**Solar-powered buoy that controls algae with ultrasound**

**Who and why**
- Water utilities and lake managers order it from our catalogue. They want fewer algal blooms without chemicals, and early warning of the next one.

**Goals**
- Treat a circle 500 m across from one mooring.
- Measure chlorophyll, phycocyanin, turbidity, oxygen, pH and temperature, and report by mobile network.
- 24 V supply; 13 W mean draw on the heaviest treatment schedule.
- Run 72 h without sun. Treatment may be thinned then, but not stopped.
- Sound and readings must not fade from growth between visits six months apart.

**Handling and service**
- At most 250 kg without anchor, for a small workboat's crane.
- Travels within the 2.55 m road width, through jolts of 2 g, standing on its hull on a flat deck.
- One person in a small boat can reach battery and electronics. The public can't.

**Loads and surroundings**
- Mooring: 2 kN on any one mooring point, 22° below level, without sinking. Lines end in shackles with 12 mm pins.
- Knocks of 100 N from boats or branches on anything under water.
- Fresh water; parts at -10 to +50 °C; taken out before ice.
- Birds must not settle on it, and boats must see it at night.

**Volume and cost**
- 200 a year.
- Parts and assembly under €9,000.

**Making**
- We have a general workshop for metal and plastics, with an assembly hall. Regional suppliers cast, forge, press, extrude, mould, machine, print, coat, and build circuit boards.

## Design

**What the lake and the road ask**

The heaviest schedule uses 13 W × 24 h = 312 Wh a day, and 72 dark hours at that rate need 936 Wh. The mooring's 2 kN at 22° splits into 1.86 kN outward and 0.74 kN downward, like 76 kg of extra load. The road allows 2.55 m, and the crane 250 kg.

**Three sides, not four**

Three stock 250 W panels lean together over three floats. They face three ways and never peak together, but one alone covers a day's use with 312 / 250 = 1.25 h of full output, which suits dull weather. A square with a fourth panel (16 kg) and float (about 20 kg) would weigh some 236 kg. The crane could still lift it, but we would pay for power that nobody asked for.

The panels slope at 51°, with their upper edges 500 mm from the centre. At 20° their lower edges would lie 500 + 808 cos 20° = 1259 mm out, and the hexagon would measure 2.57 m across its narrow way, too wide for the road. At 51° the buoy measures about 2.4 m that way, from the front brush to the rear mooring eyes.

**One float mould, used three times**

A single hull would need a mould over 2 m wide. One mould for a 1200 × 600 × 200 mm float makes all 600 a year, and the cost aim settles it. Rotational moulding in HDPE suits a large hollow shape at that number. It asks for an even 4.2 mm wall, round edges and drafted trenches. The moulder's tool takes no loose inserts, so self-tapping M8 inserts go into moulded blind pockets. Foam fills each shell, so a puncture doesn't sink it.

Each shell is 197 mm high, so its envelope is 142 l. Recesses, trenches, grooves and round edges take about 22 l, which leaves roughly 120 l, or 360 kg of lift for three.

**Carrying a mooring line on soft plastic**

HDPE creeps under a steady pull, so no eye is screwed into it. Extruded 6063 profiles lie in recesses round each float, with a T-slot for eyes and brackets. An M12 eye with a 30 mm opening takes the shackle. Its nut is 40 mm long and pulls on two 4 mm lips that overhang 5 mm: 930 N × 5 mm / 107 mm³ = 44 MPa from the outward part alone; the downward part prises at them as well. M8 tie rods beside the eyes carry the pull across to the inner profile. An end rod sits inboard of its eye and sees up to 1860 × 445 / 390 = 2120 N, or 58 MPa. Its springs are set to 0.9 kN, so beyond that the screws in the shell share the load.

Plastic shrinks more than aluminium. A float that is 1 % short and 30 K cold loses about 15 mm along a side recess, and the profile has 21 mm of play there. Its screws sit in slots, and disc springs keep the tie rods tight. One end of each float is clamped to the frame and the other slides on bushes.

**A flat frame of one tube size**

The frame is TIG-welded from 38.1 mm square 6063 tube with a 3.18 mm wall. Its 15 m weigh 18 kg. In stainless steel they would weigh 53 kg and bring the buoy to 235 kg, most of the crane's allowance. Stock tube needs only a saw and a drilling jig. Where a bolt crosses a tube, a sleeve inside keeps the walls from crushing.

Shoes, struts, covers and most brackets are 5052 sheet, cut by laser and bent where needed. At 200 buoys a year they don't repay press tools. Each panel slides into two shoes and is held at the top by two struts. Apex brackets tie neighbouring panels together.

**Doors in the corners**

Three nearly triangular covers close the gaps between panels. They lock with a triangular key, open by 90° and hang on a cord. Held ajar with the cord unhooked, a cover lifts out of its open forks. The battery sits behind one cover, 630 mm from the centre, and the electronics stand behind another. A central battery would trim better but lie out of reach; here its 93 N m of moment heels the buoy by about 1°.

**Four fixed voices**

One transmitter on a turning mount would need a slewing drive and a moving cable under water. Four fixed ones, with headings 90° apart, need neither. They sound one at a time, at 12 W, so four draw no more than one.

Each has an aluminium head and a bolted piezo stack in a turned acetal housing. The head hangs on a thin web, so that the housing takes little of the vibration. Resonance is estimated at 24 kHz and is still to be tested. At 800 housings a year with threads and O-ring seats, turning beats a thick-walled moulding and its tool.

**Keeping the faces clean**

Antifouling paint would put biocide into drinking water, so a nylon brush sweeps each sound face. Its axis lies 68 mm below the transmitter's, and the bristles cover radii of 30 to 106 mm, which spans the 76 mm dome. A fouled brush drags with about 5 N: 5 × 0.068 = 0.34 N m. The geared motor gives 0.6 N m at 12 rpm, which leaves 0.26 N m for two shaft seals. In a jam the current limit holds it to 1 N m. That puts 24 MPa of shear into the 6 mm stainless shaft and 80 MPa into the motor's own 4 mm shaft, and somewhat more at their flats. Two ball bearings carry the shaft.

The bought fluorometer wipes its own windows, with 0.15 N m. The oxygen and pH probes have no wiper.

**Gear that lifts above the keel**

Underwater gear hangs on five slotted stainless brackets. Moving from the top slot to the bottom one raises it 222 mm. The probe guard then stands 12 mm above the hull's bottom. A hook screw and a bolt, one at each end of the slot, clamp the bracket.

**Power and cables**

A 24 V 40 Ah lithium iron phosphate battery holds 960 Wh. At 13 W it would be 98 % empty after 72 h. Without sun the logger thins the sounding until the whole buoy draws 10 W, which takes 720 Wh. A 30 A fuse sits on the battery's post. An isolator parts first the panels and then the battery from the charge controller.

Cables from the rear corners run along the inner rails, and the control box takes all its plugs from below. Each corner has a tray with a spare loop: undo two ties, and a unit comes into the boat with its cable connected.

**Order of assembly and service**

Weld and coat the frame. Build the floats and bolt them on with the shoes, then add struts, battery and electronics. Hang the underwater units and tie their cables, and only then slide in the panels, which close the space. Mast head, bird coils, covers and net come last. The desiccant in the transmitters is changed every second year.

**Check against the brief**

The model below doesn't yet have the four changes asked for in this list. All four hold up its release, since each mends a missed target.

- Treated circle of 500 m: to be tested, above all midway between two headings. There, 45° off the axis, an 80 mm face at 24 kHz sounds about 11 dB weaker; if that is too little, the buoy needs more headings.
- Readings and reporting: met by three probes and the mobile modem; coverage is to be tested at each lake.
- 24 V: met. 13 W: the loads add up to 12 + 0.6 + 0.13 + 0.1 = 12.8 W, which leaves little for the charge controller's own draw; to be tested. 72 h without sun: met at 10 W from a full battery at its rated capacity, with a quarter of the charge left; in the cold it is to be tested.
- Six months without fading: to be tested for sound and fluorometer; missed for oxygen and pH wherever growth is quick. Both probes must be bought with wipers of their own, which cost more and may need a larger holder.
- 250 kg: 200 kg as drawn; whether the changes stay within the other 50 kg is to be checked. The model has no lifting points, so where the crane's slings go is to be worked out. Road width: met, about 2.4 m. Flat deck: met with the gear raised and the brushes parked level, with only 12 mm to spare; a brush that hangs down would touch.
- Jolts of 2 g: to be tested.
- Mooring: total lift is enough, 360 kg against 276 kg. But the pull is off centre: missed. At the 7 to 8° of heel that I first estimated, the pulled float's edge is already under water. That float has only 120 − 200 / 3 = 53 kg to spare for 76 kg at its outer side, so it goes right under and the buoy can turn over. The floats must be taller, and the underwater gear's brackets longer by as much, or the gear would rise with the deck; the height is to be worked out, and both add weight. The heel, the slot's lips and the joints in the shell are to be tested.
- Shackles: met, with 12 mm pins in 30 mm eyes.
- Knocks of 100 N: missed at a brush arm's tip, where 100 N × 106 mm puts 500 MPa into the shaft. It must be 10 mm thick, for 500 × 0.6³ = 108 MPa, with a hub that slips before a sideways knock breaks the gears, and a parking switch that senses the arm instead of the shaft. The arm itself sees 100 N × 98 mm / 45.3 mm³ = 216 MPa, above its yield of about 205 MPa, so it must be thicker. Arm, bearings and motor have to be sized again, as larger seals drag more. For the hangers I estimate up to 74 MPa against a yield of 193 MPa, or roughly 90 MPa beside their welds, and the probe guard sees 180 MPa against about 205 MPa; both are to be tested.
- Temperature: met for the play at the profiles' ends, 15 of 21 mm. Their outermost screws need about 4.9 + 1.9 = 6.8 mm of the 7.5 mm in their slots, so the slots' length must be confirmed on moulded floats; the rest is to be tested.
- Fresh water: bare aluminium profiles hold stainless eyes near the waterline. Whether they need anodising is to be worked out.
- Access by one person: to be tried from a boat. Keeping the public out: missed at the top. The covers lock, but the opening between the panels is only partly netted, and a long arm could reach in. A bolted aluminium grid below the net, too fine for a hand, must close it, at a few kilograms more. Mast, struts and antenna cables pass through its plane. There the panels' backs lie about 510 mm from the centre, but their upper edges only 473 mm, so the grid must be split or go in before the panels. Its shape and fixings are to be worked out.
- Birds: coils and net, to be tested with the grid in place, since birds could stand on it where the net leaves the corners open. Night: a 1 W beacon, its range to be tested.
- 200 a year and €9,000: not costed; all parts, with the four changes, must be priced before release. The single float mould, stock tube, bent sheet and stock panels serve both.

One more weakness: the struts stand only 18° off the panels' slope. Against wind square to a panel they do little, and the apex brackets must hold it. This needs a gale test.

design.py (build123d, millimetres) builds the pieces and their assembly, and ends with product, the parts list, where each made piece names the folder of its shop programs. Its other words: bodies: what moves as one, the first standing still; joins: how the copies of a body hold; joints: a tree, each at 0 in the pose drawn; stops: copies that meet at the end of a range; cables: drawn only; order: each copy with the way it comes from, and how far; show: about six seconds of the product at work; stands: false if it is held, hung or bolted down; mounted: what a wall, door or bench holds; slings: cloth or cord fast to two bodies; bends: pressed aside as the other moves; yearly: how many are made in a year; spec: the ratings, loads, sizes and flows of such a product; drives: what moves each axis; tools: tool points with their payload. Part 1 of 4:

FILE: design.py
"""Solar ultrasonic algae control buoy: three floats, three panels, four wiped transmitters and a probe set."""
import functools
import math

from build123d import *


LOW = (Align.CENTER, Align.CENTER, Align.MIN)
HIGH = (Align.CENTER, Align.CENTER, Align.MAX)
PITCH = {2.5: 0.45, 3: 0.5, 4: 0.7, 5: 0.8, 6: 1, 8: 1.25, 10: 1.5, 12: 1.75}
CLEAR = {2.5: 2.9, 3: 3.4, 4: 4.5, 5: 5.5, 6: 6.6, 8: 9}
POINT = 0.3  # height of a drill's point over its diameter

# Sheet gauges, each with its inside bend radius
THIN, SKIN, PLATE, THICK, HEAVY = 1.9, 2.28, 3.04, 4.76, 6.35
BEND_R = {THIN: 2, SKIN: 2.5, PLATE: 4, THICK: 6}

# Heights, from the bottom of the probe guard
SOUND_Z = 100  # the transmitters' axes, 200 under water
KEEL_Z = 210
EAVE_Z = 440  # the panels' lower edge

# Floats
FLOAT_L, FLOAT_W, FLOAT_H = 1200, 600, 200
FLOAT_R = 728  # from the buoy's centre
DECK_Z = KEEL_Z + FLOAT_H
FLOAT_CORNER, FLOAT_SHOULDER, FLOAT_BILGE, FLOAT_EDGE = 80, 50, 25, 10
FLOAT_WALL = 4.2
LEDGE_Z, RECESS, RECESS_R, BACK_GAP = 50, 25, 4, 0.3  # the profiles lie in recesses between the corners
RIB_XS, DECK_RIB_XS, RIB_W, RIB_DEEP, RIB_R = (-400, -200, 0, 200, 400), (-250, 250), 40, 20, 8  # stiffening grooves in deck and bottom
TIE_ROD_XS, TIE_ROD_L, TIE_ROD_IN = (-440, 50, 440), 640, 13  # rods beside the eyes carry the mooring's pull across to the inner profile
TIE_DISC, TIE_DISCS, TIE_SPRING_L = (20, 8.2, 1), 20, 25  # disc springs in series, 31 long when free, hold each rod at 0.9 kN: 0.6 kN when 30 K colder, 1.2 when 30 K warmer
LARGE_WASHER = (24, 8.4, 2)  # ISO 7093 M8
TRENCH_W, TRENCH_Z, TRENCH_DRAFT = 30, 108, 3  # they lie in open trenches, so that nothing pierces the shell
FILL_XS, FILL_D = (-495, -345, -100, 150, 345, 495), 25  # each crown between trenches and grooves has a hole, for the foam to go in and the air to leave
CORE_GAP, CORE_SAG = 1.5, 0.3  # the foam fills the shell; it is drawn clear of the wall's rough inside
INSERT_D, INSERT_L, INSERT_PITCH, INSERT_IN = 14, 15, 2, 62  # M8 inserts that cut their own thread in the shell, and are not moulded in
POCKET_D, POCKET_L, POCKET_R = 12.4, 20, 5  # their blind pockets, 1.6 under the thread
SIDE_SCREWS, SLIDE_SCREWS, END_SCREWS = (-170, 170), (-490, 490), (-90, 90)
# The profiles' slots take up 1 % of moulding scatter and 30 K; at the far ends of a side profile the float slides under shoulder screws
SCREW_SLOT, SLIDE_SLOT = (15, CLEAR[8]), (25, 10.5)
SLIDE_HEAD, SLIDE_SHOULDER = (20, 4), (10, 3.2)
PROFILE_WALL, PROFILE_R, PROFILE_FLANGE = 3, 45, 78
HULL_H = FLOAT_H - PROFILE_WALL
SIDE_L, END_L = 1030, 432
SIDE_GAP, END_GAP = 10.5, 6.5  # at each end of a profile: a float that is 1 % short and 30 K cold still clears it
SLOT_Z, SLOT_MOUTH, SLOT_W, SLOT_LIP = 120, 13, 23, 4
BAR_W, BAR_T, BAR_L, BAR_PITCH, EYE_NUT_L, EYE_NUT_T = 22.225, 9.525, 70, 42, 40, 12.7  # nuts in the slot
EYE_U = 495
BRACKET_W, BRACKET_DROP, BRACKET_REACH, BRACKET_BOLT = 90, 110, 68, 40
# A bracket's slot gives 11 each way, for the float's scatter and the frame's. One end of a float is clamped; the other slides on bushes as it warms
BRACKET_SLOT, SLIDE_BUSH = (36, 14.5), (14, 8.4, 5.2)

# Panels: u runs along a panel, v down its slope from the ridge, w out of its face
PANEL_L, PANEL_W, PANEL_T = 1580, 808, 35
SLOPE, RIDGE_R = 51, 500
RIDGE_Z = EAVE_Z + PANEL_W * math.sin(math.radians(SLOPE))
RIM_WALL, RIM_LIP, RIM_FLANGE, GLASS_TOP, GLASS_T = 2, 11, 35, 1.5, 4
CELLS, CELL_MARGIN, CELL_GAPS, CELL_CORNER = (16, 4), 25, (3, 5), 4
BUSBARS, BUSBAR_W = 10, 0.8  # along each string of cells
HOLE_V = 20  # rear holes, from the long edges
JUNCTION_V, JUNCTION = 130, (110, 90, 20)
NET_EYE_US = (-195, 60, 315)
NET_R, NET_CORNER, NET_MESH, NET_CORD = 425, 555, 75, 2
COIL_R, COIL_WIRE, COIL_PITCH, COIL_TURNS, COIL_U, COIL_W = 55, 1.5, 62, 22.5, -650, -13
CLIP_TURNS, CLIP_T, CLIP_RIVET = (1, 8, 15, 21), 0.8, 7

# Welded frame of square tube
TUBE, TUBE_WALL = 38.1, 3.18
RAIL_Z, RAIL_TOP = DECK_Z + TUBE / 2, DECK_Z + TUBE
OUTER_R, INNER_R, BEAM_R = 890, 590, 1085
BAY_R, BEARER_Y, DRAIN_X, DRAIN_D = 630, 135, 25, 5  # the battery stands on two bearers, within arm's reach behind the right rear cover
CRUSH_D, CRUSH_WALL, CRUSH_HOLE = 12.7, 1.59, 13  # where a bolt passes through a tube, a sleeve drops through the near wall onto the far one
RIVET_NUT, RIVET_NUT_HEAD = (11, 18), (15, 1.5)  # M8; they fix the battery's tray to its bearers and take the straps' bolts
MAST_X, MAST_Y, MAST_TOP, POST_TOP = 90, -585, 1109, 880
MAST_SCREWS, MAST_EXIT, GLAND_D = (1077, 1095), 920, 12
HANGER_X, HANGER_REACH = 225, 28  # from the corner beam's upper edge

# Shoes round the panels' lower corners
SHOE_IN, SHOE_OUT, SHOE_END = 590, 828, 835
SHOE_LIP_V, SHOE_HEEL_V, SHOE_GAP, SHOE_TAB = 784, 815, 1, 33
SHOE_PANEL_BOLT, SHOE_BOLTS = 690, (FLOAT_L / 2 + BRACKET_BOLT, 712)

# Struts, with their triangular brackets and cross rod
STRUT_U, STRUT_W, STRUT_TOP_W = 400, 38, -65
ROD_D, ROD_L, ROD_R, ROD_Z = 15.875, 900, 600, 660
GUSSET_NOSE, GUSSET_RISE, GUSSET_LAND = 24, 15, 5
LUG, LUG_L = 50.8, 38
LUG_U, LUG_BOLT = STRUT_U + THICK / 2 + HEAVY, 30
COLLAR_D, COLLAR_BORE, COLLAR_T = 28, 16, 12

# Corner covers: x across, y up the slope from the apex, z out of the face
CREASE_U, COVER_L, COVER_HALF = 830, 705, 426
COVER_LAP, COVER_LAP_V, COVER_LIP, COVER_LIP_HALF, COVER_STEP, COVER_TAB = 48, 772, 40, 345, 6, (20, 5, 16)
COVER_PAD, COVER_PAD_V = (8, 30, 2), 140  # 3 mm foam between each lap and its panel's rim, which the lock squeezes by a third
LOCK_S, LOCK_HEAD, LOCK_D, LOCK_FLAT = 127, 31, 22, 20
CAM_L, CAM_T, CAM_SQUARE = 45, 4, 7
HANDLE_S, HANDLE_L, HANDLE_W, HANDLE_H, HANDLE_PITCH = 307, 122, 26, 40, 100
HINGE_S, HINGE_N, HINGE_X, HINGE_PIN, HINGE_PLAY, COVER_OPEN = 690, 15, 365, 8, 1.5, 90
FORK_R, FORK_DEEP = 10, 28
STAY_D, STAY_X, STAY_HOLE, STAY_WEB = 3, 48, 8, 4  # a cord from the apex bracket, with a snap hook, carries the open cover
STAY_HOOK = (4, 28)  # the hook's wire, and its length between the bends
APEX_U, APEX_WING, APEX_VS, APEX_BOLT_U, APEX_BOLT_VS = 795, 40, (15, 105), 772, (45, 85)
TONGUE_XS, TONGUE_L, TONGUE_BEND = (-52, -14), 16, 15  # bent toward the cover, it leads the lock's cam in

# Beacon and antennas
MAST_HEAD_D, MAST_HEAD_H, MAST_SPIGOT_D, MAST_SPIGOT_L = 47, 57, 31.5, 45
MAST_HEAD_TAPER = (40, 8)  # diameter on the post, height
BEACON_D, BEACON_BASE, BEACON_H, BEACON_STUD, BEACON_FOOT = 88, 35, 88, 20, (94, 5)
BEACON_CROWN = 6
PLATE_PIN, PLATE_PIN_X = (4, 12), 16.5  # keeps the antenna plate from turning
WHIP_X, WHIP_D, WHIP_BASE, WHIP_H = 85, 14.5, 28, 292  # x from the mast
WHIP_CAP, WHIP_GROUND = (17, 25), 82
PUCK_X, PUCK_D, PUCK_H, STUD_D = 142, 47, 12, 12

# Battery and electrics
BATTERY, TERMINAL_X, TERMINAL_H = (330, 220, 172), 135, 6
TRAY_W, TRAY_LIP, STRAP_X, STRAP_W = 310, 30, 70, 30
TRAY_HOLE, STRAP_SLOT = 12, (13, CLEAR[8])  # play round the rivet nuts, whose holes in the bearers are drilled from one jig after welding
SHRINK_T, SHRINK_END = 1, 20  # heat-shrink sleeve insulates each strap down to its feet, out of a spanner's reach from the terminals
BOOT_W, BOOT_WALL, BOOT_H, BOOT_CABLE = 28, 2, 17, 6  # greased boots cover posts, fuse and lugs; the height counts from the lug
PAD_T, PAD_Y = 4, 90  # 6 mm foam under the straps, drawn as it sits, squeezed by a third
DESK_ZS, DESK_HALVES, DESK_BOLTS = (490, 680, 875), (250, 160), (515, 855)  # the equipment plate
BOX, BOX_Z, BOX_WALL, BOX_SPLIT, BOX_GASKET = (260, 150, 90), 760, 5, 70, 1.5  # the 2 mm gasket is drawn squeezed
BOX_EARS, LID_SCREWS = (280, 100), (240, 130)
LOGGER, LOGGER_Y, LOGGER_Z, LOGGER_HOLES, PCB_T = (220, 100), 12, 12, (104, 88), 1.6
PORT_PITCH, PORT_ZS, HEADER_PITCH, HEADER_Y = 20, (26, 50), 18, -42
PORTS = ("TX4", "Fluorometer", "Oxygen", "pH", "TX1", "Whip", "Beacon", "Puck", "TX2", "TX3", "Supply")
MODEM_AT = (30, 22)
CHARGER, CHARGER_AT, CHARGER_HOLES, CHARGER_PORT = (100, 150, 35), (190, 595), (84, 134), 20
ISOLATOR, ISOLATOR_AT, ISOLATOR_HOLES, ISOLATOR_GLAND = (100, 100, 70), (-190, 605), 84, (15, 12)

# Cables run side by side along the inner rails, held by ties
LANE_IN, LANE_PITCH, LANE_UP, LANES, TIE_US, TIE_W, TIE_T = 30, 8, 5, 5, (-200, 0, 200), 4.8, 1.2
# In each corner their service loops lie on a tray. Two ties are undone to lift a unit into the boat; the third stays, and takes the pull
SLACK_Y, SLACK_EXIT, SLACK_CABLES, SLACK_WAYS = -920, 140, (1, 2, 4), (1, -1, 1)  # for each corner, how many cables, and the rail that they leave by
SLACK_R = INNER_R - LANE_IN + SLACK_Y / 2  # the loops run into the lanes
SHELF_YS, SHELF_LAP, SHELF_LIP, SHELF_DRAIN, TIE_SLOT = (-1040, -800), 7, (376, 20), 100, (2, 6)  # the cable tray
DROP_LANE, DROP_TIE_S = (19.5, 15.7), 120  # up behind a drop bracket's flange; raised, the tie stands over the hanger
PROBE_CABLE, PROBE_TIE_S = 5, 225  # the probes' cables go up beside the flange

# Drop brackets
DROP_W, DROP_D, DROP_L, DROP_LEAN = 46, 25, 335, 8  # they lean inward, so that raised they stay under the covers; s runs up a bracket from its foot
DROP_SLOT, DROP_PITCH, DROP_SLOT_S, DROP_SLOTS = (16, 72), 112, 63, 3
KEYHOLE = (8.5, 12)  # the ends of the top and bottom slots narrow to hang on the hook screw
HANGER_LAND, HANGER_BAR_L = 14, 85  # hook screw and bolt, one at each end of the slot, both draw on a tapped bar behind the hanger's web
FOOT_D, FOOT_PCD, FOOT_HOLES = 94, 74, 12  # headings in steps of 30 degrees

# Transmitter: z along the beam from the clamp's front face, y up
TX_D, TX_FACE, TX_DOME, TX_JOINT, TX_BACK = 80, 80, 5.5, 64, -89
TX_RIM = 2  # the chamfer that leads the bristles onto the dome
TX_BORE, TX_SEAT, TX_THREAD = 62.5, 66.1, 64
# Head, stack and tail ring at 24 kHz in water. The housing holds them by a thin web at the node, behind the head's neck;
# the front of the head floats in its O-ring, and a foam ring parts its rim from the housing
NECK_D, NECK_ZS, CONE_Z, MOUNT_Z, SKIRT_BORE, SKIRT_Z = 44, (40, 44), 55, 37.5, 58, 27
TX_PLAY, TX_GAP, RIM_RING = 0.25, 2, (66, 3)
CLAMP_L, CLAMP_W, CLAMP_TOP, CLAMP_WAIST, CLAMP_SLIT = 95, 100, 50, 68, 3
CLAMP_BOLTS = ((-45.5, -20), (-50, -77))  # (y, z); the rear one lies in a notch of the wiper tube, which it sets and clocks
FOOT_INSERT, FOOT_INSERT_HOLE = (10, 14), (9, 15)  # stainless self-tapping M6 inserts in the acetal, and their drilled holes
TX_COLLAR, WIPER_COLLAR, STOP_L = 82.4, 38, 3  # both stop on the clamp's front face
FOOT_Z = SOUND_Z + CLAMP_TOP
PIEZO_D, PIEZO_BORE, PIEZO_T, ELECTRODE_T, ELECTRODE_TAB, TAIL_L, STACK_Z, HEAD_TAP = 38, 15, 5, 0.3, 25, 14, 37, 19
STACK_L = 2 * PIEZO_T + 3 * ELECTRODE_T  # a foil on every ceramic face, so no current passes the anodised head
SPANNER_HOLE, SPANNER_Z = (4, 3), 69  # for a pin spanner, over and under the head's rim
CAP_FLANGE, CAP_BOSS_D, CAP_BOSS, CAP_SPIGOT, CAP_PCD, CAP_TAP, GLAND_Y = 6, 64, 10, 12, 72, 12, 13
CAP_IN, CAP_OUT = TX_BACK + CAP_SPIGOT, TX_BACK - CAP_FLANGE - CAP_BOSS
GLAND_SEAT = (16, 1.15)  # counterbore for the O-ring 12.5 x 1.5 under each gland and socket
CARRIER_X, CARRIER_W, CARRIER_TOE, CARRIER_SCREWS, CARRIER_TAP, STANDOFF_L = -18, 46, 20, (2, 14), 8, 6
GENERATOR, GENERATOR_Z, GENERATOR_HOLES = (66, 54), -38, (54, 34)
GENERATOR_PLUGS = {"supply": (26, 6.5), "wiper": (26, -6.5), "piezo": (-27, -2.2)}
DESICCANT_R, DESICCANT_L = 30, 70  # a bag behind the board's carrier; it takes up 4 g of water, and is changed every second year

# Wiper, on the same z
WIPER_DROP, WIPER_D, PARK = 68, 35, 90  # the arm parks level, 47 degrees clear of the beam
WIPER_NOTCH = (6.35, 14.9)  # its width, and its floor from the tube's axis
NOSE_TIP, NOSE_JOINT, NOSE_STEP, NOSE_BACK, NOSE_FLAT = 73, 50, 36, 28, 20
WIPER_SEAT, WIPER_THREAD, WIPER_BORE, WIPER_FLOOR = 31.1, 30, 29, -66
# The tube is screwed on while the leads hang free. They are then plugged into the socket, and its cap goes in without turning
WIPER_REAR, WIPER_CAP_D, WIPER_CAP_SPIGOT, WIPER_CAP_PCD = 20, 34.5, 7, 27.5
CUP_SEAT, CUP_PLAY = 24, 0.08  # the nose's spigot centres the motor on the bearings; the rear bearing swells it, and the cup still slips on
SEAL_D, SEAL_W, SEAL_ZS = 16, 7, (57.5, 65)
BEARING_D, BEARING_W, BEARING_LAND, BEARING_ZS = 15, 5, 12.5, (NOSE_BACK, 50)  # 696
BEARING_SEAT, SEAL_SEAT = BEARING_D - 0.08, SEAL_D - 0.1  # pressed into acetal; the coupling and the hub keep them from creeping out
SHAFT_D, SHAFT_ZS, SHAFT_FLAT, FLAT_L = 6, (16, 87), 2.5, 10
MOTOR_Z, MOTOR_D, GEARBOX_L, MOTOR_CAN, MOTOR_PCD, MOTOR_BOSS, MOTOR_SHAFT = 3, 22, 21.7, 32, 17, 12, 4
CUP_D, CUP_FLOOR, CUP_SLOT, CUP_SLOT_TOP, CUP_SLOT_R = 28, 3, 5, 26, 11
CUP_PIN, CUP_PIN_Z = (3, 4), 32  # two pins hold the cup on the spigot and carry the motor's torque; the tube keeps them in
COUPLING_D, COUPLING_Z, COUPLING_STEP, GRUB_ZS, MAGNET_Z, MAGNET = 12, 6.5, 15.5, (11, 22), 16.5, (3, 1.5)
HUB_D, HUB_Z, HUB_GRUB_Z, HUB_SPIGOT, HUB_FLAT, ARM_Z = 14, 73.5, 80, 8, 3, 92  # the spigot's flat clocks the arm to the shaft
ARM_W, ARM_L, ARM_T, ARM_EYE = 12, 106, THICK, 20
BRUSH_FROM, BRUSH_W, BRUSH_BACK, BRUSH_REACH, BRUSH_SCREWS = 30, 10, 5, 1, (45, 91)

# Probe set: z up from the holder's top
HOLDER_W, HOLDER_T, HOLDER_YS, HOLDER_R = 100, 25.4, (47, -190), 6
HOLDER_OUT = 17  # from the foot, so that raised probes stand between the corner beam and the cover's lip
FLUORO_Y, FLUORO_D, FLUORO_L, FLUORO_TOP = -145, 64, 120, 140  # a probe's lengths below and above its collar
PROBE_X, PROBE_Y, PROBE_D, PROBE_L, PROBE_TOP, PROBE_PLAY = 22, -80, 27, 110, 95, 0.4
GUARD_YS, GUARD_L, GUARD_FLANGE, GUARD_SCREWS, GUARD_TAP = (-60, -184), 150, 20, (-105, -172), 12


def sin(a):
    return math.sin(math.radians(a))


def cos(a):
    return math.cos(math.radians(a))


def tan(a):
    return math.tan(math.radians(a))


# The three sides (right, rear, left) and corners (front, right rear, left rear) each look along their -y
SIDES = [Rot(0, 0, a) for a in (60, 180, 300)]
CORNERS = [Rot(0, 0, a) for a in (0, 120, 240)]
PANEL = Pos(0, -RIDGE_R, RIDGE_Z) * Rot(SLOPE, 0, 0)
COVER_SLOPE = math.degrees(math.atan(2 * tan(SLOPE)))
SPLAY = math.degrees(math.asin(sin(60) * cos(SLOPE)))
FOLD = math.degrees(math.acos(sin(SLOPE) * sin(COVER_SLOPE) / 2 + cos(SLOPE) * cos(COVER_SLOPE)))


def gable(u, w):
    """The plane across a corner through the line (u, w) of both its panels, and its half width at the apex."""
    p = (SIDES[0] * PANEL * Pos(-u, 0, w)).position
    return Pos(0, p.Y, p.Z) * Rot(COVER_SLOPE, 0, 0), p.X


COVER, COVER_APEX = gable(CREASE_U, COVER_PAD[2] + SKIN)
APEX, APEX_HALF = gable(APEX_U, -PANEL_T)
LOCK_GRIP = -(COVER.inverse() * APEX).position.Z + PLATE
HINGE = COVER * Pos(0, -HINGE_S, -HINGE_N)
STRUT_TOP = (PANEL * Pos(0, -HOLE_V, STRUT_TOP_W)).position
STRUT_L = math.hypot(STRUT_TOP.Y + ROD_R, STRUT_TOP.Z - ROD_Z)
STRUT_LEAN = math.degrees(math.atan2(STRUT_TOP.Y + ROD_R, STRUT_TOP.Z - ROD_Z))
LEAN, HANGER_FACE = Pos(0, 0, FOOT_Z + THICK) * Rot(-DROP_LEAN, 0, 0), PLATE - DROP_D / 2
DROP_Y = -BEAM_R - TUBE / 2 - HANGER_REACH - (RAIL_TOP - FOOT_Z - THICK) * tan(DROP_LEAN) - HANGER_FACE / cos(DROP_LEAN)
DROP_SLOT_SS = [DROP_SLOT_S + k * DROP_PITCH for k in range(DROP_SLOTS)]
DROP_BOLT_S, HOOK_S = DROP_SLOT_SS[-1] - DROP_SLOT[1] / 2 + 5, DROP_SLOT_SS[-1] + DROP_SLOT[1] / 2 - 4
FOOT_SCREWS = (FOOT_PCD * cos(30), FOOT_PCD * sin(30))

# Tubes: length on the centre line, mitre (+ if the +y side is the longer), holes as (x, diameter, along)
DRAIN = [(DRAIN_X, DRAIN_D, "Z")]
STRAP_HOLES = DRAIN + [(s * STRAP_X, RIVET_NUT[0], "+Z") for s in (-1, 1)]


def sleeved(places, near):
    return [hole for x in places for hole in ((x, CLEAR[8], near[1]), (x, CRUSH_HOLE, near))]


BRACKET_HOLES = DRAIN + sleeved((-SHOE_BOLTS[0], SHOE_BOLTS[0]), "+Z")


def span(reach, y):
    """Length of a tube at y between two faces that lie at reach from the centre and 60 degrees to it."""
    return 2 * (reach + y / 2) / sin(60)


def upright(bottom, top, holes):
    return top - bottom, 0, [(z - (bottom + top) / 2, d, along) for z, d, along in holes]


DESK_HOLES = [(RAIL_TOP + 15, DRAIN_D, "Y"), *sleeved(DESK_BOLTS, "-Y")]
OUTER_RAIL = (span(BEAM_R, -OUTER_R), -30, BRACKET_HOLES + sleeved((-SHOE_BOLTS[1], SHOE_BOLTS[1]), "+Z"))
CORNER_BEAM = (span(OUTER_R, -BEAM_R), -30, DRAIN)
INNER_RAIL = (span(BEAM_R - TUBE / 2, -INNER_R), 30, BRACKET_HOLES)
REAR_BEARER = (span(INNER_R - TUBE / 2, -BAY_R - BEARER_Y), 30, STRAP_HOLES)
MIDDLE_BEARER = (span(INNER_R - TUBE / 2, -BAY_R + BEARER_Y), 30, STRAP_HOLES)
FRONT_BEARER = (span(INNER_R - TUBE / 2, MAST_Y), 30, DRAIN)
POST = upright(RAIL_TOP, POST_TOP, DESK_HOLES)
MAST = upright(RAIL_TOP, MAST_TOP, DESK_HOLES + [(MAST_EXIT, GLAND_D, "-Y"), *[(z, CLEAR[6], "+Y") for z in MAST_SCREWS]])


def cap_radius(r, rise):
    return (r * r + rise * rise) / (2 * rise)


def blind(d, mouth, deep):
    """A tapped blind hole's outline from its mouth to the axis; deep is negative toward -z."""
    core, way = d - PITCH[d], math.copysign(1, deep)
    floor = mouth + deep + way * 3 * PITCH[d]
    return [(d / 2, mouth), (d / 2, mouth + deep), (core / 2, mouth + deep), (core / 2, floor), (0, floor + way * POINT * core)]


def ring_outline(d, bore, z0, z1, edge):
    return [(bore / 2, z1), (d / 2 - edge, z1), (d / 2, z1 - edge), (d / 2, z0 + edge), (d / 2 - edge, z0), (bore / 2, z0)]


# Turned outlines as (radius, z), with a third number where an arc of that radius leads to the point
# Grooves and thread reliefs: (diameter, upper z, width)
HEAD_GROOVE, HEAD_RELIEF = (62, 60.5, 3.15), (61.8, MOUNT_Z, 3.15)  # O-ring 62 x 2.5
CAP_GROOVE = (58.4, TX_BACK + 7, 3.15)  # O-ring 58 x 2.5
NOSE_GROOVE, NOSE_RELIEF = (28.7, 48, 2), (28.5, 44, 2)  # O-ring 28.5 x 1.5
WIPER_CAP_GROOVE = (17.6, TX_BACK + 4.5, 2)  # O-ring 17.5 x 1.5
MAST_HEAD_NECK, MAST_HEAD_WAIST = (43, 53, 4.15), (40, 39, 18)


def notch(r_above, groove, r_below):
    d, z, w = groove
    return [(r_above, z), (d / 2, z), (d / 2, z - w), (r_below, z - w)]


HEAD_FRONT = [(0, TX_FACE), (TX_D / 2 - TX_RIM, TX_FACE - TX_DOME, cap_radius(TX_D / 2 - TX_RIM, TX_DOME)), (TX_D / 2, TX_FACE - TX_DOME - TX_RIM), (TX_D / 2, TX_JOINT)]
HEAD_LAND = TX_SEAT / 2 - TX_PLAY
HEAD_NECK = [(HEAD_LAND, CONE_Z), (NECK_D / 2, NECK_ZS[1]), (NECK_D / 2, NECK_ZS[0]), (HEAD_LAND, NECK_ZS[0])]
HEAD_SKIRT = [(SKIRT_BORE / 2 + 0.5, SKIRT_Z), (SKIRT_BORE / 2, SKIRT_Z + 0.5), (SKIRT_BORE / 2, STACK_Z)]
HEAD = [*HEAD_FRONT, (HEAD_LAND, TX_JOINT), *notch(HEAD_LAND, HEAD_GROOVE, HEAD_LAND), *HEAD_NECK, *notch(HEAD_LAND, HEAD_RELIEF, TX_THREAD / 2),
        (TX_THREAD / 2, SKIRT_Z + 1), (TX_THREAD / 2 - 1, SKIRT_Z), *HEAD_SKIRT, *blind(10, STACK_Z, HEAD_TAP)]
HOUSING_FRONT, HOUSING_THREAD_ZS = TX_JOINT - TX_GAP, (MOUNT_Z, SKIRT_Z - 3)


def stop_collar(d, over):
    return [(d / 2, STOP_L), (over / 2, STOP_L - (over - d) / 2), (over / 2, 0), (d / 2, 0)]


HOUSING = [(TX_SEAT / 2 + 0.5, HOUSING_FRONT), (TX_D / 2, HOUSING_FRONT), *stop_collar(TX_D, TX_COLLAR), (TX_D / 2, TX_BACK), (TX_BORE / 2 + 0.5, TX_BACK), (TX_BORE / 2, TX_BACK + 1.5),
           (TX_BORE / 2, HOUSING_THREAD_ZS[1]), (TX_THREAD / 2, HOUSING_THREAD_ZS[1]), (TX_THREAD / 2, HOUSING_THREAD_ZS[0]), (TX_SEAT / 2, HOUSING_THREAD_ZS[0]), (TX_SEAT / 2, HOUSING_FRONT - 1.5)]
CAP_LAND = TX_BORE / 2 - 0.05
CAP = [(0, CAP_IN), (CAP_LAND - 1, CAP_IN), (CAP_LAND, CAP_IN - 1), *notch(CAP_LAND, CAP_GROOVE, CAP_LAND), (CAP_LAND, TX_BACK), (TX_D / 2, TX_BACK),
       (TX_D / 2, TX_BACK - CAP_FLANGE + 1), (TX_D / 2 - 1, TX_BACK - CAP_FLANGE), (CAP_BOSS_D / 2, TX_BACK - CAP_FLANGE), (CAP_BOSS_D / 2, CAP_OUT + 1), (CAP_BOSS_D / 2 - 1, CAP_OUT), (0, CAP_OUT)]
TAIL = ring_outline(PIEZO_D, 10.5, 0, TAIL_L, 0.5)
SLEEVE = ring_outline(PIEZO_BORE - 0.2, 10.2, 0, STACK_L - 0.4, 0.3)
NOSE_LAND = WIPER_SEAT / 2 - 0.05
NOSE_FRONT = [(NOSE_FLAT / 2, NOSE_TIP), (WIPER_D / 2, NOSE_TIP - math.sqrt(WIPER_D**2 - NOSE_FLAT**2) / 2, WIPER_D / 2), (WIPER_D / 2, NOSE_JOINT)]
NOSE_SHOULDER, NOSE_SPIGOT = BEARING_ZS[1] + BEARING_W, (CUP_SEAT - CUP_PLAY) / 2
NOSE = [*NOSE_FRONT, (NOSE_LAND, NOSE_JOINT), *notch(NOSE_LAND, NOSE_GROOVE, NOSE_LAND), *notch(NOSE_LAND, NOSE_RELIEF, WIPER_THREAD / 2),
        (WIPER_THREAD / 2, NOSE_STEP + 0.7), (WIPER_THREAD / 2 - 0.7, NOSE_STEP), (NOSE_SPIGOT, NOSE_STEP), (NOSE_SPIGOT, NOSE_BACK + 0.7), (NOSE_SPIGOT - 0.7, NOSE_BACK),
        (BEARING_SEAT / 2 + 0.5, NOSE_BACK), (BEARING_SEAT / 2, NOSE_BACK + 0.5), (BEARING_SEAT / 2, NOSE_SHOULDER), (BEARING_LAND / 2, NOSE_SHOULDER),
        (BEARING_LAND / 2, SEAL_ZS[0]), (SEAL_SEAT / 2, SEAL_ZS[0]), (SEAL_SEAT / 2, NOSE_TIP - 1), (SEAL_SEAT / 2 + 0.4, NOSE_TIP)]
WIPER_THREAD_ZS, GLAND_CORE, GLAND_TAP = (43.5, 34), 10.5, 10
WIPER_TUBE = [(WIPER_SEAT / 2 + 0.3, NOSE_JOINT), (WIPER_D / 2, NOSE_JOINT), *stop_collar(WIPER_D, WIPER_COLLAR), (WIPER_D / 2, TX_BACK + 0.5), (WIPER_D / 2 - 0.5, TX_BACK),
              (WIPER_REAR / 2 + 0.4, TX_BACK), (WIPER_REAR / 2, TX_BACK + 1), (WIPER_REAR / 2, WIPER_FLOOR), (WIPER_BORE / 2, WIPER_FLOOR), (WIPER_BORE / 2, WIPER_THREAD_ZS[1]),
              (WIPER_THREAD / 2, WIPER_THREAD_ZS[1]), (WIPER_THREAD / 2, WIPER_THREAD_ZS[0]), (WIPER_SEAT / 2, WIPER_THREAD_ZS[0]), (WIPER_SEAT / 2, NOSE_JOINT - 1)]
WIPER_CAP_LAND, WIPER_CAP_IN = WIPER_REAR / 2 - 0.05, TX_BACK + WIPER_CAP_SPIGOT
WIPER_CAP = [(GLAND_CORE / 2, WIPER_CAP_IN), (WIPER_CAP_LAND - 0.5, WIPER_CAP_IN), (WIPER_CAP_LAND, WIPER_CAP_IN - 0.5), *notch(WIPER_CAP_LAND, WIPER_CAP_GROOVE, WIPER_CAP_LAND),
             (WIPER_CAP_LAND, TX_BACK), (WIPER_CAP_D / 2, TX_BACK), (WIPER_CAP_D / 2, 0.5 - CLAMP_L), (WIPER_CAP_D / 2 - 0.5, -CLAMP_L),
             (GLAND_SEAT[0] / 2, -CLAMP_L), (GLAND_SEAT[0] / 2, GLAND_SEAT[1] - CLAMP_L), (GLAND_D / 2, GLAND_SEAT[1] - CLAMP_L), (GLAND_D / 2, GLAND_TAP - CLAMP_L), (GLAND_CORE / 2, GLAND_TAP - CLAMP_L)]
CUP_BORE, CUP_SEAT_END = CUP_SEAT - 1, NOSE_BACK - 1
CUP = [(CUP_SEAT / 2 + 0.5, NOSE_STEP), (CUP_D / 2, NOSE_STEP), (CUP_D / 2, MOTOR_Z), (MOTOR_BOSS / 2, MOTOR_Z), (MOTOR_BOSS / 2, MOTOR_Z + CUP_FLOOR),
       (CUP_BORE / 2, MOTOR_Z + CUP_FLOOR), (CUP_BORE / 2, CUP_SEAT_END), (CUP_SEAT / 2, CUP_SEAT_END), (CUP_SEAT / 2, NOSE_STEP - 0.5)]
COUPLING = [(SHAFT_D / 2, NOSE_BACK), (4.2, NOSE_BACK), (4.2, NOSE_BACK - 1), (COUPLING_D / 2, NOSE_BACK - 2), (COUPLING_D / 2, COUPLING_Z), (MOTOR_SHAFT / 2, COUPLING_Z),
            (MOTOR_SHAFT / 2, COUPLING_STEP), (SHAFT_D / 2, COUPLING_STEP)]
SPACER = ring_outline(BEARING_D - 0.2, BEARING_LAND, BEARING_ZS[0] + BEARING_W, BEARING_ZS[1], 0.2)
SHAFT_GROUND = SHAFT_D - 0.01
SHAFT = [(0, SHAFT_ZS[1]), (2.4, SHAFT_ZS[1]), (SHAFT_GROUND / 2, SHAFT_ZS[1] - 1.5), (SHAFT_GROUND / 2, SHAFT_ZS[0] + 1.5), (2.4, SHAFT_ZS[0]), (0, SHAFT_ZS[0])]
HUB_FLOOR = SHAFT_ZS[1] + 0.5
HUB = [(0, ARM_Z + ARM_T), (HUB_SPIGOT / 2, ARM_Z + ARM_T), (HUB_SPIGOT / 2, ARM_Z), (HUB_D / 2, ARM_Z), (HUB_D / 2, HUB_Z + 0.5), (HUB_D / 2 - 0.5, HUB_Z),
       (SHAFT_D / 2 + 0.3, HUB_Z), (SHAFT_D / 2, HUB_Z + 0.3), (SHAFT_D / 2, HUB_FLOOR), (0, HUB_FLOOR)]
MAST_HEAD_TAP, MAST_HEAD_CORE_Z, MAST_HEAD_BORE = 26, 26, 12
MAST_HEAD_FOOT = [(MAST_HEAD_D / 2, MAST_HEAD_TAPER[1]), (MAST_HEAD_TAPER[0] / 2, 0), (MAST_SPIGOT_D / 2, 0), (MAST_SPIGOT_D / 2, 1 - MAST_SPIGOT_L), (MAST_SPIGOT_D / 2 - 1, -MAST_SPIGOT_L)]
MAST_HEAD = [(BEACON_STUD / 2, MAST_HEAD_H), (MAST_HEAD_D / 2 - 1, MAST_HEAD_H), (MAST_HEAD_D / 2, MAST_HEAD_H - 1), *notch(MAST_HEAD_D / 2, MAST_HEAD_NECK, MAST_HEAD_D / 2),
             *notch(MAST_HEAD_D / 2, MAST_HEAD_WAIST, MAST_HEAD_D / 2), *MAST_HEAD_FOOT, (MAST_HEAD_BORE / 2, -MAST_SPIGOT_L),
             (MAST_HEAD_BORE / 2, MAST_HEAD_CORE_Z), (9.25, MAST_HEAD_CORE_Z), (9.25, MAST_HEAD_H - MAST_HEAD_TAP), (BEACON_STUD / 2, MAST_HEAD_H - MAST_HEAD_TAP)]
BUSH = ring_outline(*SLIDE_BUSH[:2], 0, SLIDE_BUSH[2], 0.3)
PLUG_FLANGE, PLUG_T = 34, 2.5
FILL_PLUG = [(0, PLUG_T), (PLUG_FLANGE / 2, PLUG_T), (PLUG_FLANGE / 2, 0), (FILL_D / 2, 0), (FILL_D / 2, 0.5 - FLOAT_WALL), (FILL_D / 2 - 0.5, -FLOAT_WALL), (0, -FLOAT_WALL)]


# ---- Shared features

def half_section(points):
    with BuildSketch(Plane.XZ) as sketch:
        with BuildLine():
            for a, b in zip(points, [*points[1:], points[0][:2]]):
                RadiusArc(a[:2], b[:2], b[2]) if len(b) == 3 else Line(a[:2], b)
        make_face()
    return sketch.sketch


def turned(points):
    with BuildPart() as part:
        revolve(half_section(points), axis=Axis.Z)
    return part.part


def tapped(d, deep):
    """What a blind tapped hole takes away, down from z = 0."""
    return turned([(0, 0), *blind(d, 0, -deep)])


def drilled(d, deep):
    """What a drill takes away, down from z = 0."""
    return turned([(0, 0), (d / 2, 0), (d / 2, -deep), (0, -deep - POINT * d)])


def strip(plane, t, *points):
    """Section of bent sheet: one face follows the points, and the metal lies to their right."""
    line = [Vector(*p) for p in points]
    ways = [(b - a).normalized() for a, b in zip(line, line[1:])]
    rights = [Vector(w.Y, -w.X) for w in ways]
    other = [p + (a + b) * (t / (1 + a.dot(b))) for p, a, b in zip(line, [rights[0], *rights], [*rights, rights[-1]])]
    with BuildSketch(plane) as sketch:
        with BuildLine():
            Polyline(*line, *other[::-1], close=True)
        make_face()
        for k in range(1, len(line) - 1):
            inner, outer = (line[k], other[k]) if ways[k - 1].cross(ways[k]).Z > 0 else (other[k], line[k])
            fillet(sketch.vertices().sort_by_distance(inner)[0], BEND_R[t])
            fillet(sketch.vertices().sort_by_distance(outer)[0], BEND_R[t] + t)
    return sketch.sketch


def outline(plane, *points):
    """A flat face through (x, y) or (x, y, corner radius)."""
    with BuildSketch(plane) as sketch:
        with BuildLine():
            Polyline(*[p[:2] for p in points], close=True)
        make_face()
        for p in points:
            if len(p) == 3:
                fillet(sketch.vertices().sort_by_distance((*p[:2], 0))[0], p[2])
    return sketch.sketch


def both_sides(*points):
    return [*points, *[(-p[0], *p[1:]) for p in points[::-1]]]


def rounded_box(size, r):
    with BuildPart() as part:
        Box(*size)
        fillet(part.edges(), r)
    return part.part


def sharp_edges(solid):
    normals = {}
    for face in solid.faces():
        for edge in face.edges():
            normals.setdefault(edge, []).append(face.normal_at(edge @ 0.5))
    return [edge for edge, pair in normals.items() if pair[0].dot(pair[-1]) < cos(5)]


UP, DOWN = Rot(0, 0, 0), Rot(180, 0, 0)
TO_X, FROM_X, TO_Y, FROM_Y = Rot(0, 90, 0), Rot(0, -90, 0), Rot(-90, 0, 0), Rot(90, 0, 0)  # where a piece's z then points


# ---- Floats

SIDE_PLACES = [Rot(0, 0, a) * Pos(0, -FLOAT_W / 2, 0) for a in (0, 180)]
END_PLACES = [Rot(0, 0, a) * Pos(0, -FLOAT_L / 2, 0) for a in (90, 270)]


def on_deck(places, xs):
    return [p * Pos(x, INSERT_IN, HULL_H) for p in places for x in xs]


FAST_INSERTS, SLIDE_INSERTS = on_deck(SIDE_PLACES, SIDE_SCREWS) + on_deck(END_PLACES, END_SCREWS), on_deck(SIDE_PLACES, SLIDE_SCREWS)
INSERTS = FAST_INSERTS + SLIDE_INSERTS
FILL_HOLES = [Pos(x, 0, HULL_H) for x in FILL_XS]


@functools.cache
def hull(inset=0):
    """The float's outside, or the room that a wall of this thickness leaves in it."""
    with BuildPart() as pocket:
        Cylinder(POCKET_D / 2 + inset, 2 * (POCKET_L + inset))
        fillet(pocket.edges().filter_by(GeomType.CIRCLE), POCKET_R + inset)
    with BuildPart() as part:
        with BuildSketch(Plane.XY.offset(inset)):
            RectangleRounded(FLOAT_L - 2 * inset, FLOAT_W - 2 * inset, FLOAT_CORNER - inset)
        extrude(amount=HULL_H - 2 * inset)
        fillet(part.edges().group_by(Axis.Z)[-1], FLOAT_SHOULDER - inset)
        fillet(part.edges().group_by(Axis.Z)[0], FLOAT_BILGE - inset)
        for places, length, gap in ((SIDE_PLACES, SIDE_L, SIDE_GAP), (END_PLACES, END_L, END_GAP)):
            recess = rounded_box((length + 2 * (gap + inset), 2 * (RECESS + BACK_GAP + inset), FLOAT_H + 2 * inset), RECESS_R + inset)
            with Locations(*[p * Pos(0, 0, LEDGE_Z + FLOAT_H / 2) for p in places]):
                add(recess, mode=Mode.SUBTRACT)
        groove = rounded_box((RIB_W + 2 * inset, 2 * FLOAT_W, 2 * (RIB_DEEP + inset)), RIB_R + inset)
        with Locations(*[(x, 0, 0) for x in RIB_XS], *[(x, 0, HULL_H) for x in DECK_RIB_XS]):
            add(groove, mode=Mode.SUBTRACT)
        half, floor = TRENCH_W / 2 + inset, TRENCH_Z - inset
        for x in TIE_ROD_XS:
            trench = both_sides((half, floor, RIB_R + inset), (half + FLOAT_H * tan(TRENCH_DRAFT), floor + FLOAT_H))
            extrude(outline(Plane.XZ.shift_origin((x, 0, 0)), *trench), amount=FLOAT_W, both=True, mode=Mode.SUBTRACT)
        fillet(sharp_edges(part.part), FLOAT_EDGE - inset)
        with Locations(*INSERTS):
            add(pocket.part, mode=Mode.SUBTRACT)
        if inset:
            fillet(sharp_edges(part.part), 1.5)
    return part.part


def make_float_shell():
    with BuildPart() as part:
        add(hull())
        add(hull(FLOAT_WALL), mode=Mode.SUBTRACT)
        with Locations(*FILL_HOLES):
            Hole(FILL_D / 2, 2 * FLOAT_WALL)
    return part.part


def make_float_core():
    return hull(FLOAT_WALL + CORE_GAP)


def make_fill_plug():
    return turned(FILL_PLUG)


def make_float_insert():
    return turned(ring_outline(INSERT_D, 8, -INSERT_L, 0, 0.8))


def profile_points():
    """Round shoulder, flange on the deck, and a T-slot for eyes and brackets."""
    t, back, foot = PROFILE_WALL, RECESS - PROFILE_WALL, LEDGE_Z + 2
    slot = [(0, SLOT_MOUTH / 2), (SLOT_LIP, SLOT_MOUTH / 2), (SLOT_LIP, SLOT_W / 2), (back, SLOT_W / 2)]
    case = [(RECESS, SLOT_W / 2 + t), (t, SLOT_W / 2 + t)]
    return [(PROFILE_FLANGE, FLOAT_H), (0, FLOAT_H, PROFILE_R), *[(y, SLOT_Z + z) for y, z in slot], *[(y, SLOT_Z - z) for y, z in slot[::-1]],
            (0, foot), (back, foot), (back, foot + t), (t, foot + t), *[(y, SLOT_Z - z) for y, z in case[::-1]], *[(y, SLOT_Z + z) for y, z in case],
            (t, HULL_H, PROFILE_R - t), (PROFILE_FLANGE, HULL_H)]


PROFILE = profile_points()


SIDE_RODS = sorted({s * x for x in TIE_ROD_XS for s in (-1, 1)})  # a side profile fits either side


SIDE_SLOTS = [*[(x, *SCREW_SLOT) for x in SIDE_SCREWS], *[(x, *SLIDE_SLOT) for x in SLIDE_SCREWS]]
END_SLOTS = [(x, *SCREW_SLOT) for x in END_SCREWS]


def float_profile(length, slots, rods=()):
    with BuildPart() as part:
        extrude(outline(Plane.YZ, *PROFILE), amount=length / 2, both=True)
        with BuildSketch(Plane.XY.offset(FLOAT_H)):
            for x, long, wide in slots:
                with Locations((x, INSERT_IN)):
                    SlotOverall(long, wide)
        extrude(amount=-2 * PROFILE_WALL, mode=Mode.SUBTRACT)
        for x in rods:
            with Locations(Pos(x, RECESS, SLOT_Z) * TO_Y):
                Hole(CLEAR[8] / 2, 2 * PROFILE_WALL)
    return part.part


def make_side_profile():
    return float_profile(SIDE_L, SIDE_SLOTS, SIDE_RODS)


def make_end_profile():
    return float_profile(END_L, END_SLOTS)


def shoulder_screw(head, shoulder, d, length, key):
    """head and shoulder: (diameter, height). The shoulder seats on z = 0."""
    top = shoulder[1] + head[1]
    return keyed([(0, top), (head[0] / 2, top), (head[0] / 2, shoulder[1]), (shoulder[0] / 2, shoulder[1]), (shoulder[0] / 2, 0), *shank(d, length)], top, key, 0.6 * head[1])


SLIDE_THREAD = 12


def make_slide_screw():
    return shoulder_screw(SLIDE_HEAD, SLIDE_SHOULDER, 8, SLIDE_THREAD, 5)


SLOT_BAR, LARGE_SLOT_NUT, SMALL_SLOT_NUT = (BAR_L, BAR_T, 8, (-BAR_PITCH / 2, BAR_PITCH / 2)), (EYE_NUT_L, EYE_NUT_T, 12, (0,)), (EYE_NUT_L, BAR_T, 8, (0,))


def slot_nut(length, t, d, xs):
    with BuildPart() as part:
        Box(length, BAR_W, t, align=HIGH)
        with Locations(*[(x, 0) for x in xs]):
            Hole(d / 2)
    return part.part


def make_slot_bar():
    return slot_nut(*SLOT_BAR)


def make_large_slot_nut():
    return slot_nut(*LARGE_SLOT_NUT)

def make_small_slot_nut():
    return slot_nut(*SMALL_SLOT_NUT)


def eye_bolt(d, length, collar, collar_h, outer, inner, height):
    """DIN 580: the collar seats on z = 0."""
    wire = (outer - inner) / 2
    with BuildPart() as part:
        revolve(half_section([(0, collar_h), (0.28 * wire, collar_h), (collar / 2, 0.45 * collar_h), (collar / 2, 0), (d / 2, 0), (d / 2, 1 - length), (d / 2 - 1, -length), (0, -length)]), axis=Axis.Z)
        with Locations(Pos(0, 0, height - outer / 2) * FROM_Y):
            Torus((outer - wire) / 2, wire / 2)
    return part.part


EYE_M12, EYE_M8, EYE_M6 = (12, 20.5, 30, 10, 54, 30, 53), (8, 13, 20, 6, 36, 20, 36), (6, 13, 20, 6, 36, 20, 36)


def make_float_bracket():
    with BuildPart() as part:
        extrude(strip(Plane.XZ, THICK, (0, -BRACKET_DROP), (0, 0), (BRACKET_REACH, 0)), amount=BRACKET_W / 2, both=True)
        with BuildSketch():
            with Locations((BRACKET_BOLT, 0)):
                SlotOverall(*BRACKET_SLOT)
        extrude(amount=-THICK, mode=Mode.SUBTRACT)
        with Locations(*[Pos(0, s * BAR_PITCH / 2, SLOT_Z - FLOAT_H) * TO_X for s in (-1, 1)]):
            Hole(CLEAR[8] / 2)
    return part.part


def make_slide_bush():
    return turned(BUSH)


def make_tie_spring():
    """The stack as it is set: its discs meet at the bore and at the rim in turn."""
    (d, bore, t), pitch = TIE_DISC, TIE_SPRING_L / TIE_DISCS
    cone = pitch - t

    def edge(r, root, ks):
        return [p for k in ks for p in ((r, max(k * pitch - cone, 0)), (root, k * pitch), (r, min(k * pitch + cone, TIE_SPRING_L)))]
    return turned([(d / 2, 0), *edge(d / 2, bore / 2 + 0.5, range(1, TIE_DISCS, 2)), (d / 2, TIE_SPRING_L), *edge(bore / 2, d / 2 - 0.5, range(0, TIE_DISCS + 1, 2))[-2:0:-1]])


# ---- Frame

def tube(length, mitre, holes):
    lean = TUBE * tan(mitre)
    with BuildPart() as part:
        with BuildSketch(Plane.YZ):
            RectangleRounded(TUBE, TUBE, TUBE_WALL)
            Rectangle(TUBE - 2 * TUBE_WALL, TUBE - 2 * TUBE_WALL, mode=Mode.SUBTRACT)
        extrude(amount=length / 2 + TUBE, both=True)
        extrude(outline(Plane.XY, *both_sides((length / 2 - lean, -TUBE), (length / 2 + lean, TUBE))), amount=TUBE, both=True, mode=Mode.INTERSECT)
        for x, d, along in holes:
            with Locations(Pos(x, 0, 0) * {"Z": UP, "+Z": UP, "Y": TO_Y, "+Y": TO_Y, "-Y": FROM_Y}[along]):
                Cylinder(d / 2, 2 * TUBE, align=LOW if along[0] in "+-" else Align.CENTER, mode=Mode.SUBTRACT)
    return part.part


def make_outer_rail():
    return tube(*OUTER_RAIL)


def make_corner_beam():
    return tube(*CORNER_BEAM)


def make_inner_rail():
    return tube(*INNER_RAIL)


def make_rear_bearer():
    return tube(*REAR_BEARER)


def make_middle_bearer():
    return tube(*MIDDLE_BEARER)


def make_front_bearer():
    return tube(*FRONT_BEARER)


def make_hanger():
    """A wedge-shaped channel on the corner beam, inside the drop bracket and in its coordinates."""
    low, high = DROP_BOLT_S - HANGER_LAND, HOOK_S + HANGER_LAND
    beam = [(((-BEAM_R - TUBE / 2 - DROP_Y) - s * sin(DROP_LEAN)) / cos(DROP_LEAN), s) for s in (low, high)]
    with BuildPart() as part:
        extrude(strip(Plane.XY.offset(low), PLATE, (TUBE / 2, TUBE), (TUBE / 2, HANGER_FACE), (-TUBE / 2, HANGER_FACE), (-TUBE / 2, TUBE)), amount=high - low, dir=(0, 0, 1))
        extrude(outline(Plane.YZ, *beam, (-DROP_D, high), (-DROP_D, low)), amount=TUBE, both=True, mode=Mode.INTERSECT)
        with Locations(*[Pos(0, HANGER_FACE, s) * FROM_Y for s in (DROP_BOLT_S, HOOK_S)]):
            Hole(CLEAR[8] / 2, 2 * PLATE)
    return part.part


HANGER_BAR = (HANGER_BAR_L, BAR_T, 8, [s * (HOOK_S - DROP_BOLT_S) / 2 for s in (-1, 1)])


def make_hanger_bar():
    return slot_nut(*HANGER_BAR)


def slack_ties(way):
    """Where a tray's ties stand: two on the loop, and one where the cables leave; x points out of the loop."""
    return [Pos(0, SLACK_Y) * Rot(0, 0, 90 + way * a) * Pos(SLACK_R, way * run) for a, run in ((0, 0), (120, 0), (240, SLACK_EXIT))]


def make_cable_tray():
    """Laps both inner rails of a corner, and is in the corner's coordinates; a lip stiffens its long edge."""
    (front, back), (wide, drop) = SHELF_YS, SHELF_LIP
    edges = [(span(INNER_R - TUBE / 2 + SHELF_LAP, y) / 2, y, 3) for y in (front, back - BEND_R[THIN] - THIN - 2)]
    with BuildPart() as part:
        extrude(outline(Plane.XY, *both_sides(*edges)), amount=THIN, dir=(0, 0, 1))
        extrude(strip(Plane.YZ, THIN, (back - 10, THIN), (back, THIN), (back, -drop)), amount=wide / 2, both=True)
        with BuildSketch():
            with Locations((0, SLACK_Y)):
                Circle(SHELF_DRAIN / 2)
            with Locations(*slack_ties(1), *slack_ties(-1)[1:]):
                with Locations(*[((0.5 - count) * LANE_PITCH, 0) for count in (0, *SLACK_CABLES)]):
                    Rectangle(*TIE_SLOT)
        extrude(amount=THIN, mode=Mode.SUBTRACT)
    return part.part


def make_post():
    return tube(*POST)


def make_mast():
    return tube(*MAST)


CRUSH_L = TUBE - TUBE_WALL


def make_crush_sleeve():
    return ring(CRUSH_D, CRUSH_D - 2 * CRUSH_WALL, CRUSH_L)


def make_rivet_nut():
    (d, length), (head, high), grip = RIVET_NUT, RIVET_NUT_HEAD, PLATE + TUBE_WALL
    return turned([(4.5, high), (head / 2, high), (head / 2, 0), (d / 2 - 0.05, 0), (d / 2 - 0.05, -grip), (head / 2 - 0.5, -grip), (head / 2 - 0.5, -grip - 2), (d / 2 - 0.05, -grip - 2),
                   (d / 2 - 0.05, -length), (4, -length), (4, -grip - 2), (4.5, -grip - 2)])


def make_hinge_arm():
    """Reaches from the corner beam to a fork that is open up the cover's slope: held ajar, the cover lifts out; locked or let down, it can't."""
    def on_cover(up, out):
        return up * cos(COVER_SLOPE) - out * sin(COVER_SLOPE), up * sin(COVER_SLOPE) + out * cos(COVER_SLOPE)
    root, half = -BEAM_R - TUBE / 2 - HINGE.position.Y, HINGE_PIN / 2 + 0.2
    back = on_cover(FORK_DEEP, -FORK_R)
    fork = [on_cover(up, s * out) for s, way in ((1, 1), (-1, -1)) for up, out in ((0, half), (FORK_DEEP - 4, half), (FORK_DEEP, half + 2), (2 * FORK_DEEP, half + 2))[::way]]
    with BuildPart() as part:
        with BuildSketch(Plane.YZ):
            add(outline(Plane.XY, on_cover(0, FORK_R), on_cover(FORK_DEEP, FORK_R), back, (root, back[1]), (root, -FORK_R), (0, -FORK_R)))
            Circle(FORK_R)
            add(outline(Plane.XY, *fork), mode=Mode.SUBTRACT)
            Circle(half, mode=Mode.SUBTRACT)
        extrude(amount=THICK / 2, both=True)
    return part.part


# ---- Panels and what holds them

def make_panel_rim():
    with BuildPart() as part:
        Box(PANEL_L, PANEL_W, PANEL_T, align=(Align.CENTER, Align.MAX, Align.MAX))
        for inset, top, bottom in ((RIM_LIP, 0, PANEL_T - RIM_WALL), (RIM_WALL, GLASS_TOP, GLASS_TOP + GLASS_T), (RIM_WALL, 2 * GLASS_TOP + GLASS_T, PANEL_T - RIM_WALL), (RIM_FLANGE, 0, PANEL_T)):
            with Locations((0, -PANEL_W / 2, -top)):
                Box(PANEL_L - 2 * inset, PANEL_W - 2 * inset, bottom - top, align=HIGH, mode=Mode.SUBTRACT)
        with Locations(*PANEL_BOLTS):
            Hole(CLEAR[8] / 2, 2 * RIM_WALL)
        with Locations(*APEX_BOLTS, *NET_EYES):
            Hole(CLEAR[6] / 2, 2 * RIM_WALL)
        with Locations(*[p * Pos(CLIP_RIVET, 0, 0) for p in CLIPS]):
            Hole(1.65, 2 * RIM_WALL)
    return part.part


LUG_BOLTS = [Pos(s * (LUG_U + LUG_BOLT), -HOLE_V, -PANEL_T) * DOWN for s in (-1, 1)]
HEEL_BOLTS = [Pos(s * SHOE_PANEL_BOLT, HOLE_V - PANEL_W, -PANEL_T) * DOWN for s in (-1, 1)]
PANEL_BOLTS = LUG_BOLTS + HEEL_BOLTS
APEX_BOLTS = [Pos(s * APEX_BOLT_U, -v, -PANEL_T) * DOWN for s in (-1, 1) for v in APEX_BOLT_VS]
NET_EYES = [Pos(u, -HOLE_V, -PANEL_T) * DOWN for u in NET_EYE_US]
COIL_LEAD = math.degrees(math.atan(COIL_PITCH / (2 * math.pi * COIL_R)))
CLIPS = [Pos(COIL_U + k * COIL_PITCH, 0, COIL_W) * TO_Y * Rot(0, 0, -COIL_LEAD) for k in CLIP_TURNS]


def make_panel_laminate():
    with BuildPart() as part:
        with Locations((0, -PANEL_W / 2, -GLASS_TOP)):
            Box(PANEL_L - 2 * RIM_WALL, PANEL_W - 2 * RIM_WALL, GLASS_T, align=HIGH)
    return part.part


CELL_FIELD = (PANEL_L - 2 * CELL_MARGIN, PANEL_W - 2 * CELL_MARGIN)
CELL_PITCH = [(size + gap) / n for size, gap, n in zip(CELL_FIELD, CELL_GAPS, CELLS)]
CELL = [pitch - gap for pitch, gap in zip(CELL_PITCH, CELL_GAPS)]


def make_panel_cells():
    # The cells and their busbars lie behind the glass; they are drawn on its face
    with BuildSketch() as cell:
        Rectangle(*CELL)
        chamfer(cell.vertices().group_by(Axis.X)[0], CELL_CORNER)
    with BuildPart() as part:
        with BuildSketch(Plane.XY.offset(-GLASS_TOP)):
            with Locations((0, -PANEL_W / 2)):
                with GridLocations(*CELL_PITCH, *CELLS):
                    add(cell.sketch)
                with GridLocations(0, CELL_PITCH[1], 1, CELLS[1]):  # ribbons join the cells into strings
                    Rectangle(CELL_FIELD[0], 1)
                with Locations((CELL_FIELD[0] / 2 - 0.5, 0)):
                    Rectangle(1, CELL_FIELD[1])
        extrude(amount=0.5)
    return part.part


def make_panel_busbars():
    with BuildPart() as part:
        with BuildSketch(Plane.XY.offset(0.5 - GLASS_TOP)):
            with Locations((0, -PANEL_W / 2)):
                with GridLocations(0, CELL_PITCH[1], 1, CELLS[1]):
                    with GridLocations(0, CELL[1] / BUSBARS, 1, BUSBARS):
                        Rectangle(CELL_FIELD[0], BUSBAR_W)
                with Locations((CELL_FIELD[0] / 2 - 0.5, 0)):
                    Rectangle(1, CELL_FIELD[1])
        extrude(amount=0.3)
    return part.part


PANEL_SOCKET = Pos(0, -JUNCTION_V - JUNCTION[1] / 2, -GLASS_TOP - GLASS_T - JUNCTION[2] / 2) * FROM_Y
NOSE_THREAD = (4, 14)  # of an M12 socket


def socket_nose():
    return turned([(0, NOSE_THREAD[1]), (6, NOSE_THREAD[1]), (6, NOSE_THREAD[0]), (7.5, NOSE_THREAD[0]), (7.5, 0), (0, 0)])


def make_panel_back():
    with BuildPart() as part:
        with Locations((0, -PANEL_W / 2, -GLASS_TOP - GLASS_T)):
            Box(PANEL_L - 2 * RIM_LIP, PANEL_W - 2 * RIM_LIP, 0.5, align=HIGH)
        with Locations((0, -JUNCTION_V, -GLASS_TOP - GLASS_T)):
            Box(*JUNCTION, align=HIGH)
        with Locations(PANEL_SOCKET):
            add(socket_nose())
    return part.part


def make_bird_coil():
    path = Helix(COIL_PITCH, COIL_PITCH * COIL_TURNS, COIL_R)
    with BuildPart() as part:
        with BuildSketch(Plane(path @ 0, z_dir=path % 0)):
            Circle(COIL_WIRE / 2)
        sweep(path=path, is_frenet=True)
    return part.part


def make_coil_clip():
    with BuildPart() as part:
        extrude(outline(Plane.XZ, (-5, 0), (-1, 0), (-1, COIL_WIRE + 0.05), (1, COIL_WIRE + 0.05), (1, 0), (12, 0), (12, CLIP_T), (1 + CLIP_T, CLIP_T),
                        (1 + CLIP_T, COIL_WIRE + CLIP_T), (-1 - CLIP_T, COIL_WIRE + CLIP_T), (-1 - CLIP_T, CLIP_T), (-5, CLIP_T)), amount=3.5, both=True)
        with Locations((CLIP_RIVET, 0, 0)):
            Hole(1.65)
    return part.part


def make_clip_rivet():
    grip = CLIP_T + RIM_WALL
    return turned([(1, 1.3), (3.35, 0.45, 5), (3.35, 0), (1.6, 0), (1.6, -grip), (2.3, -grip - 0.4), (2.3, -grip - 1.3), (1.73, -grip - 3.2), (1, -grip - 3.2)])


def make_rivet_mandrel():
    tail = -CLIP_T - RIM_WALL - 3.2
    return turned([(0, 0.4), (1, 0.4), (1, tail), (1.47, tail), (1.47, tail - 0.5), (0.67, tail - 1.3, 0.8), (0, tail - 1.3)])


NET_KNOT = (PANEL * Pos(0, -HOLE_V, -PANEL_T - EYE_M6[6] + 4)).position
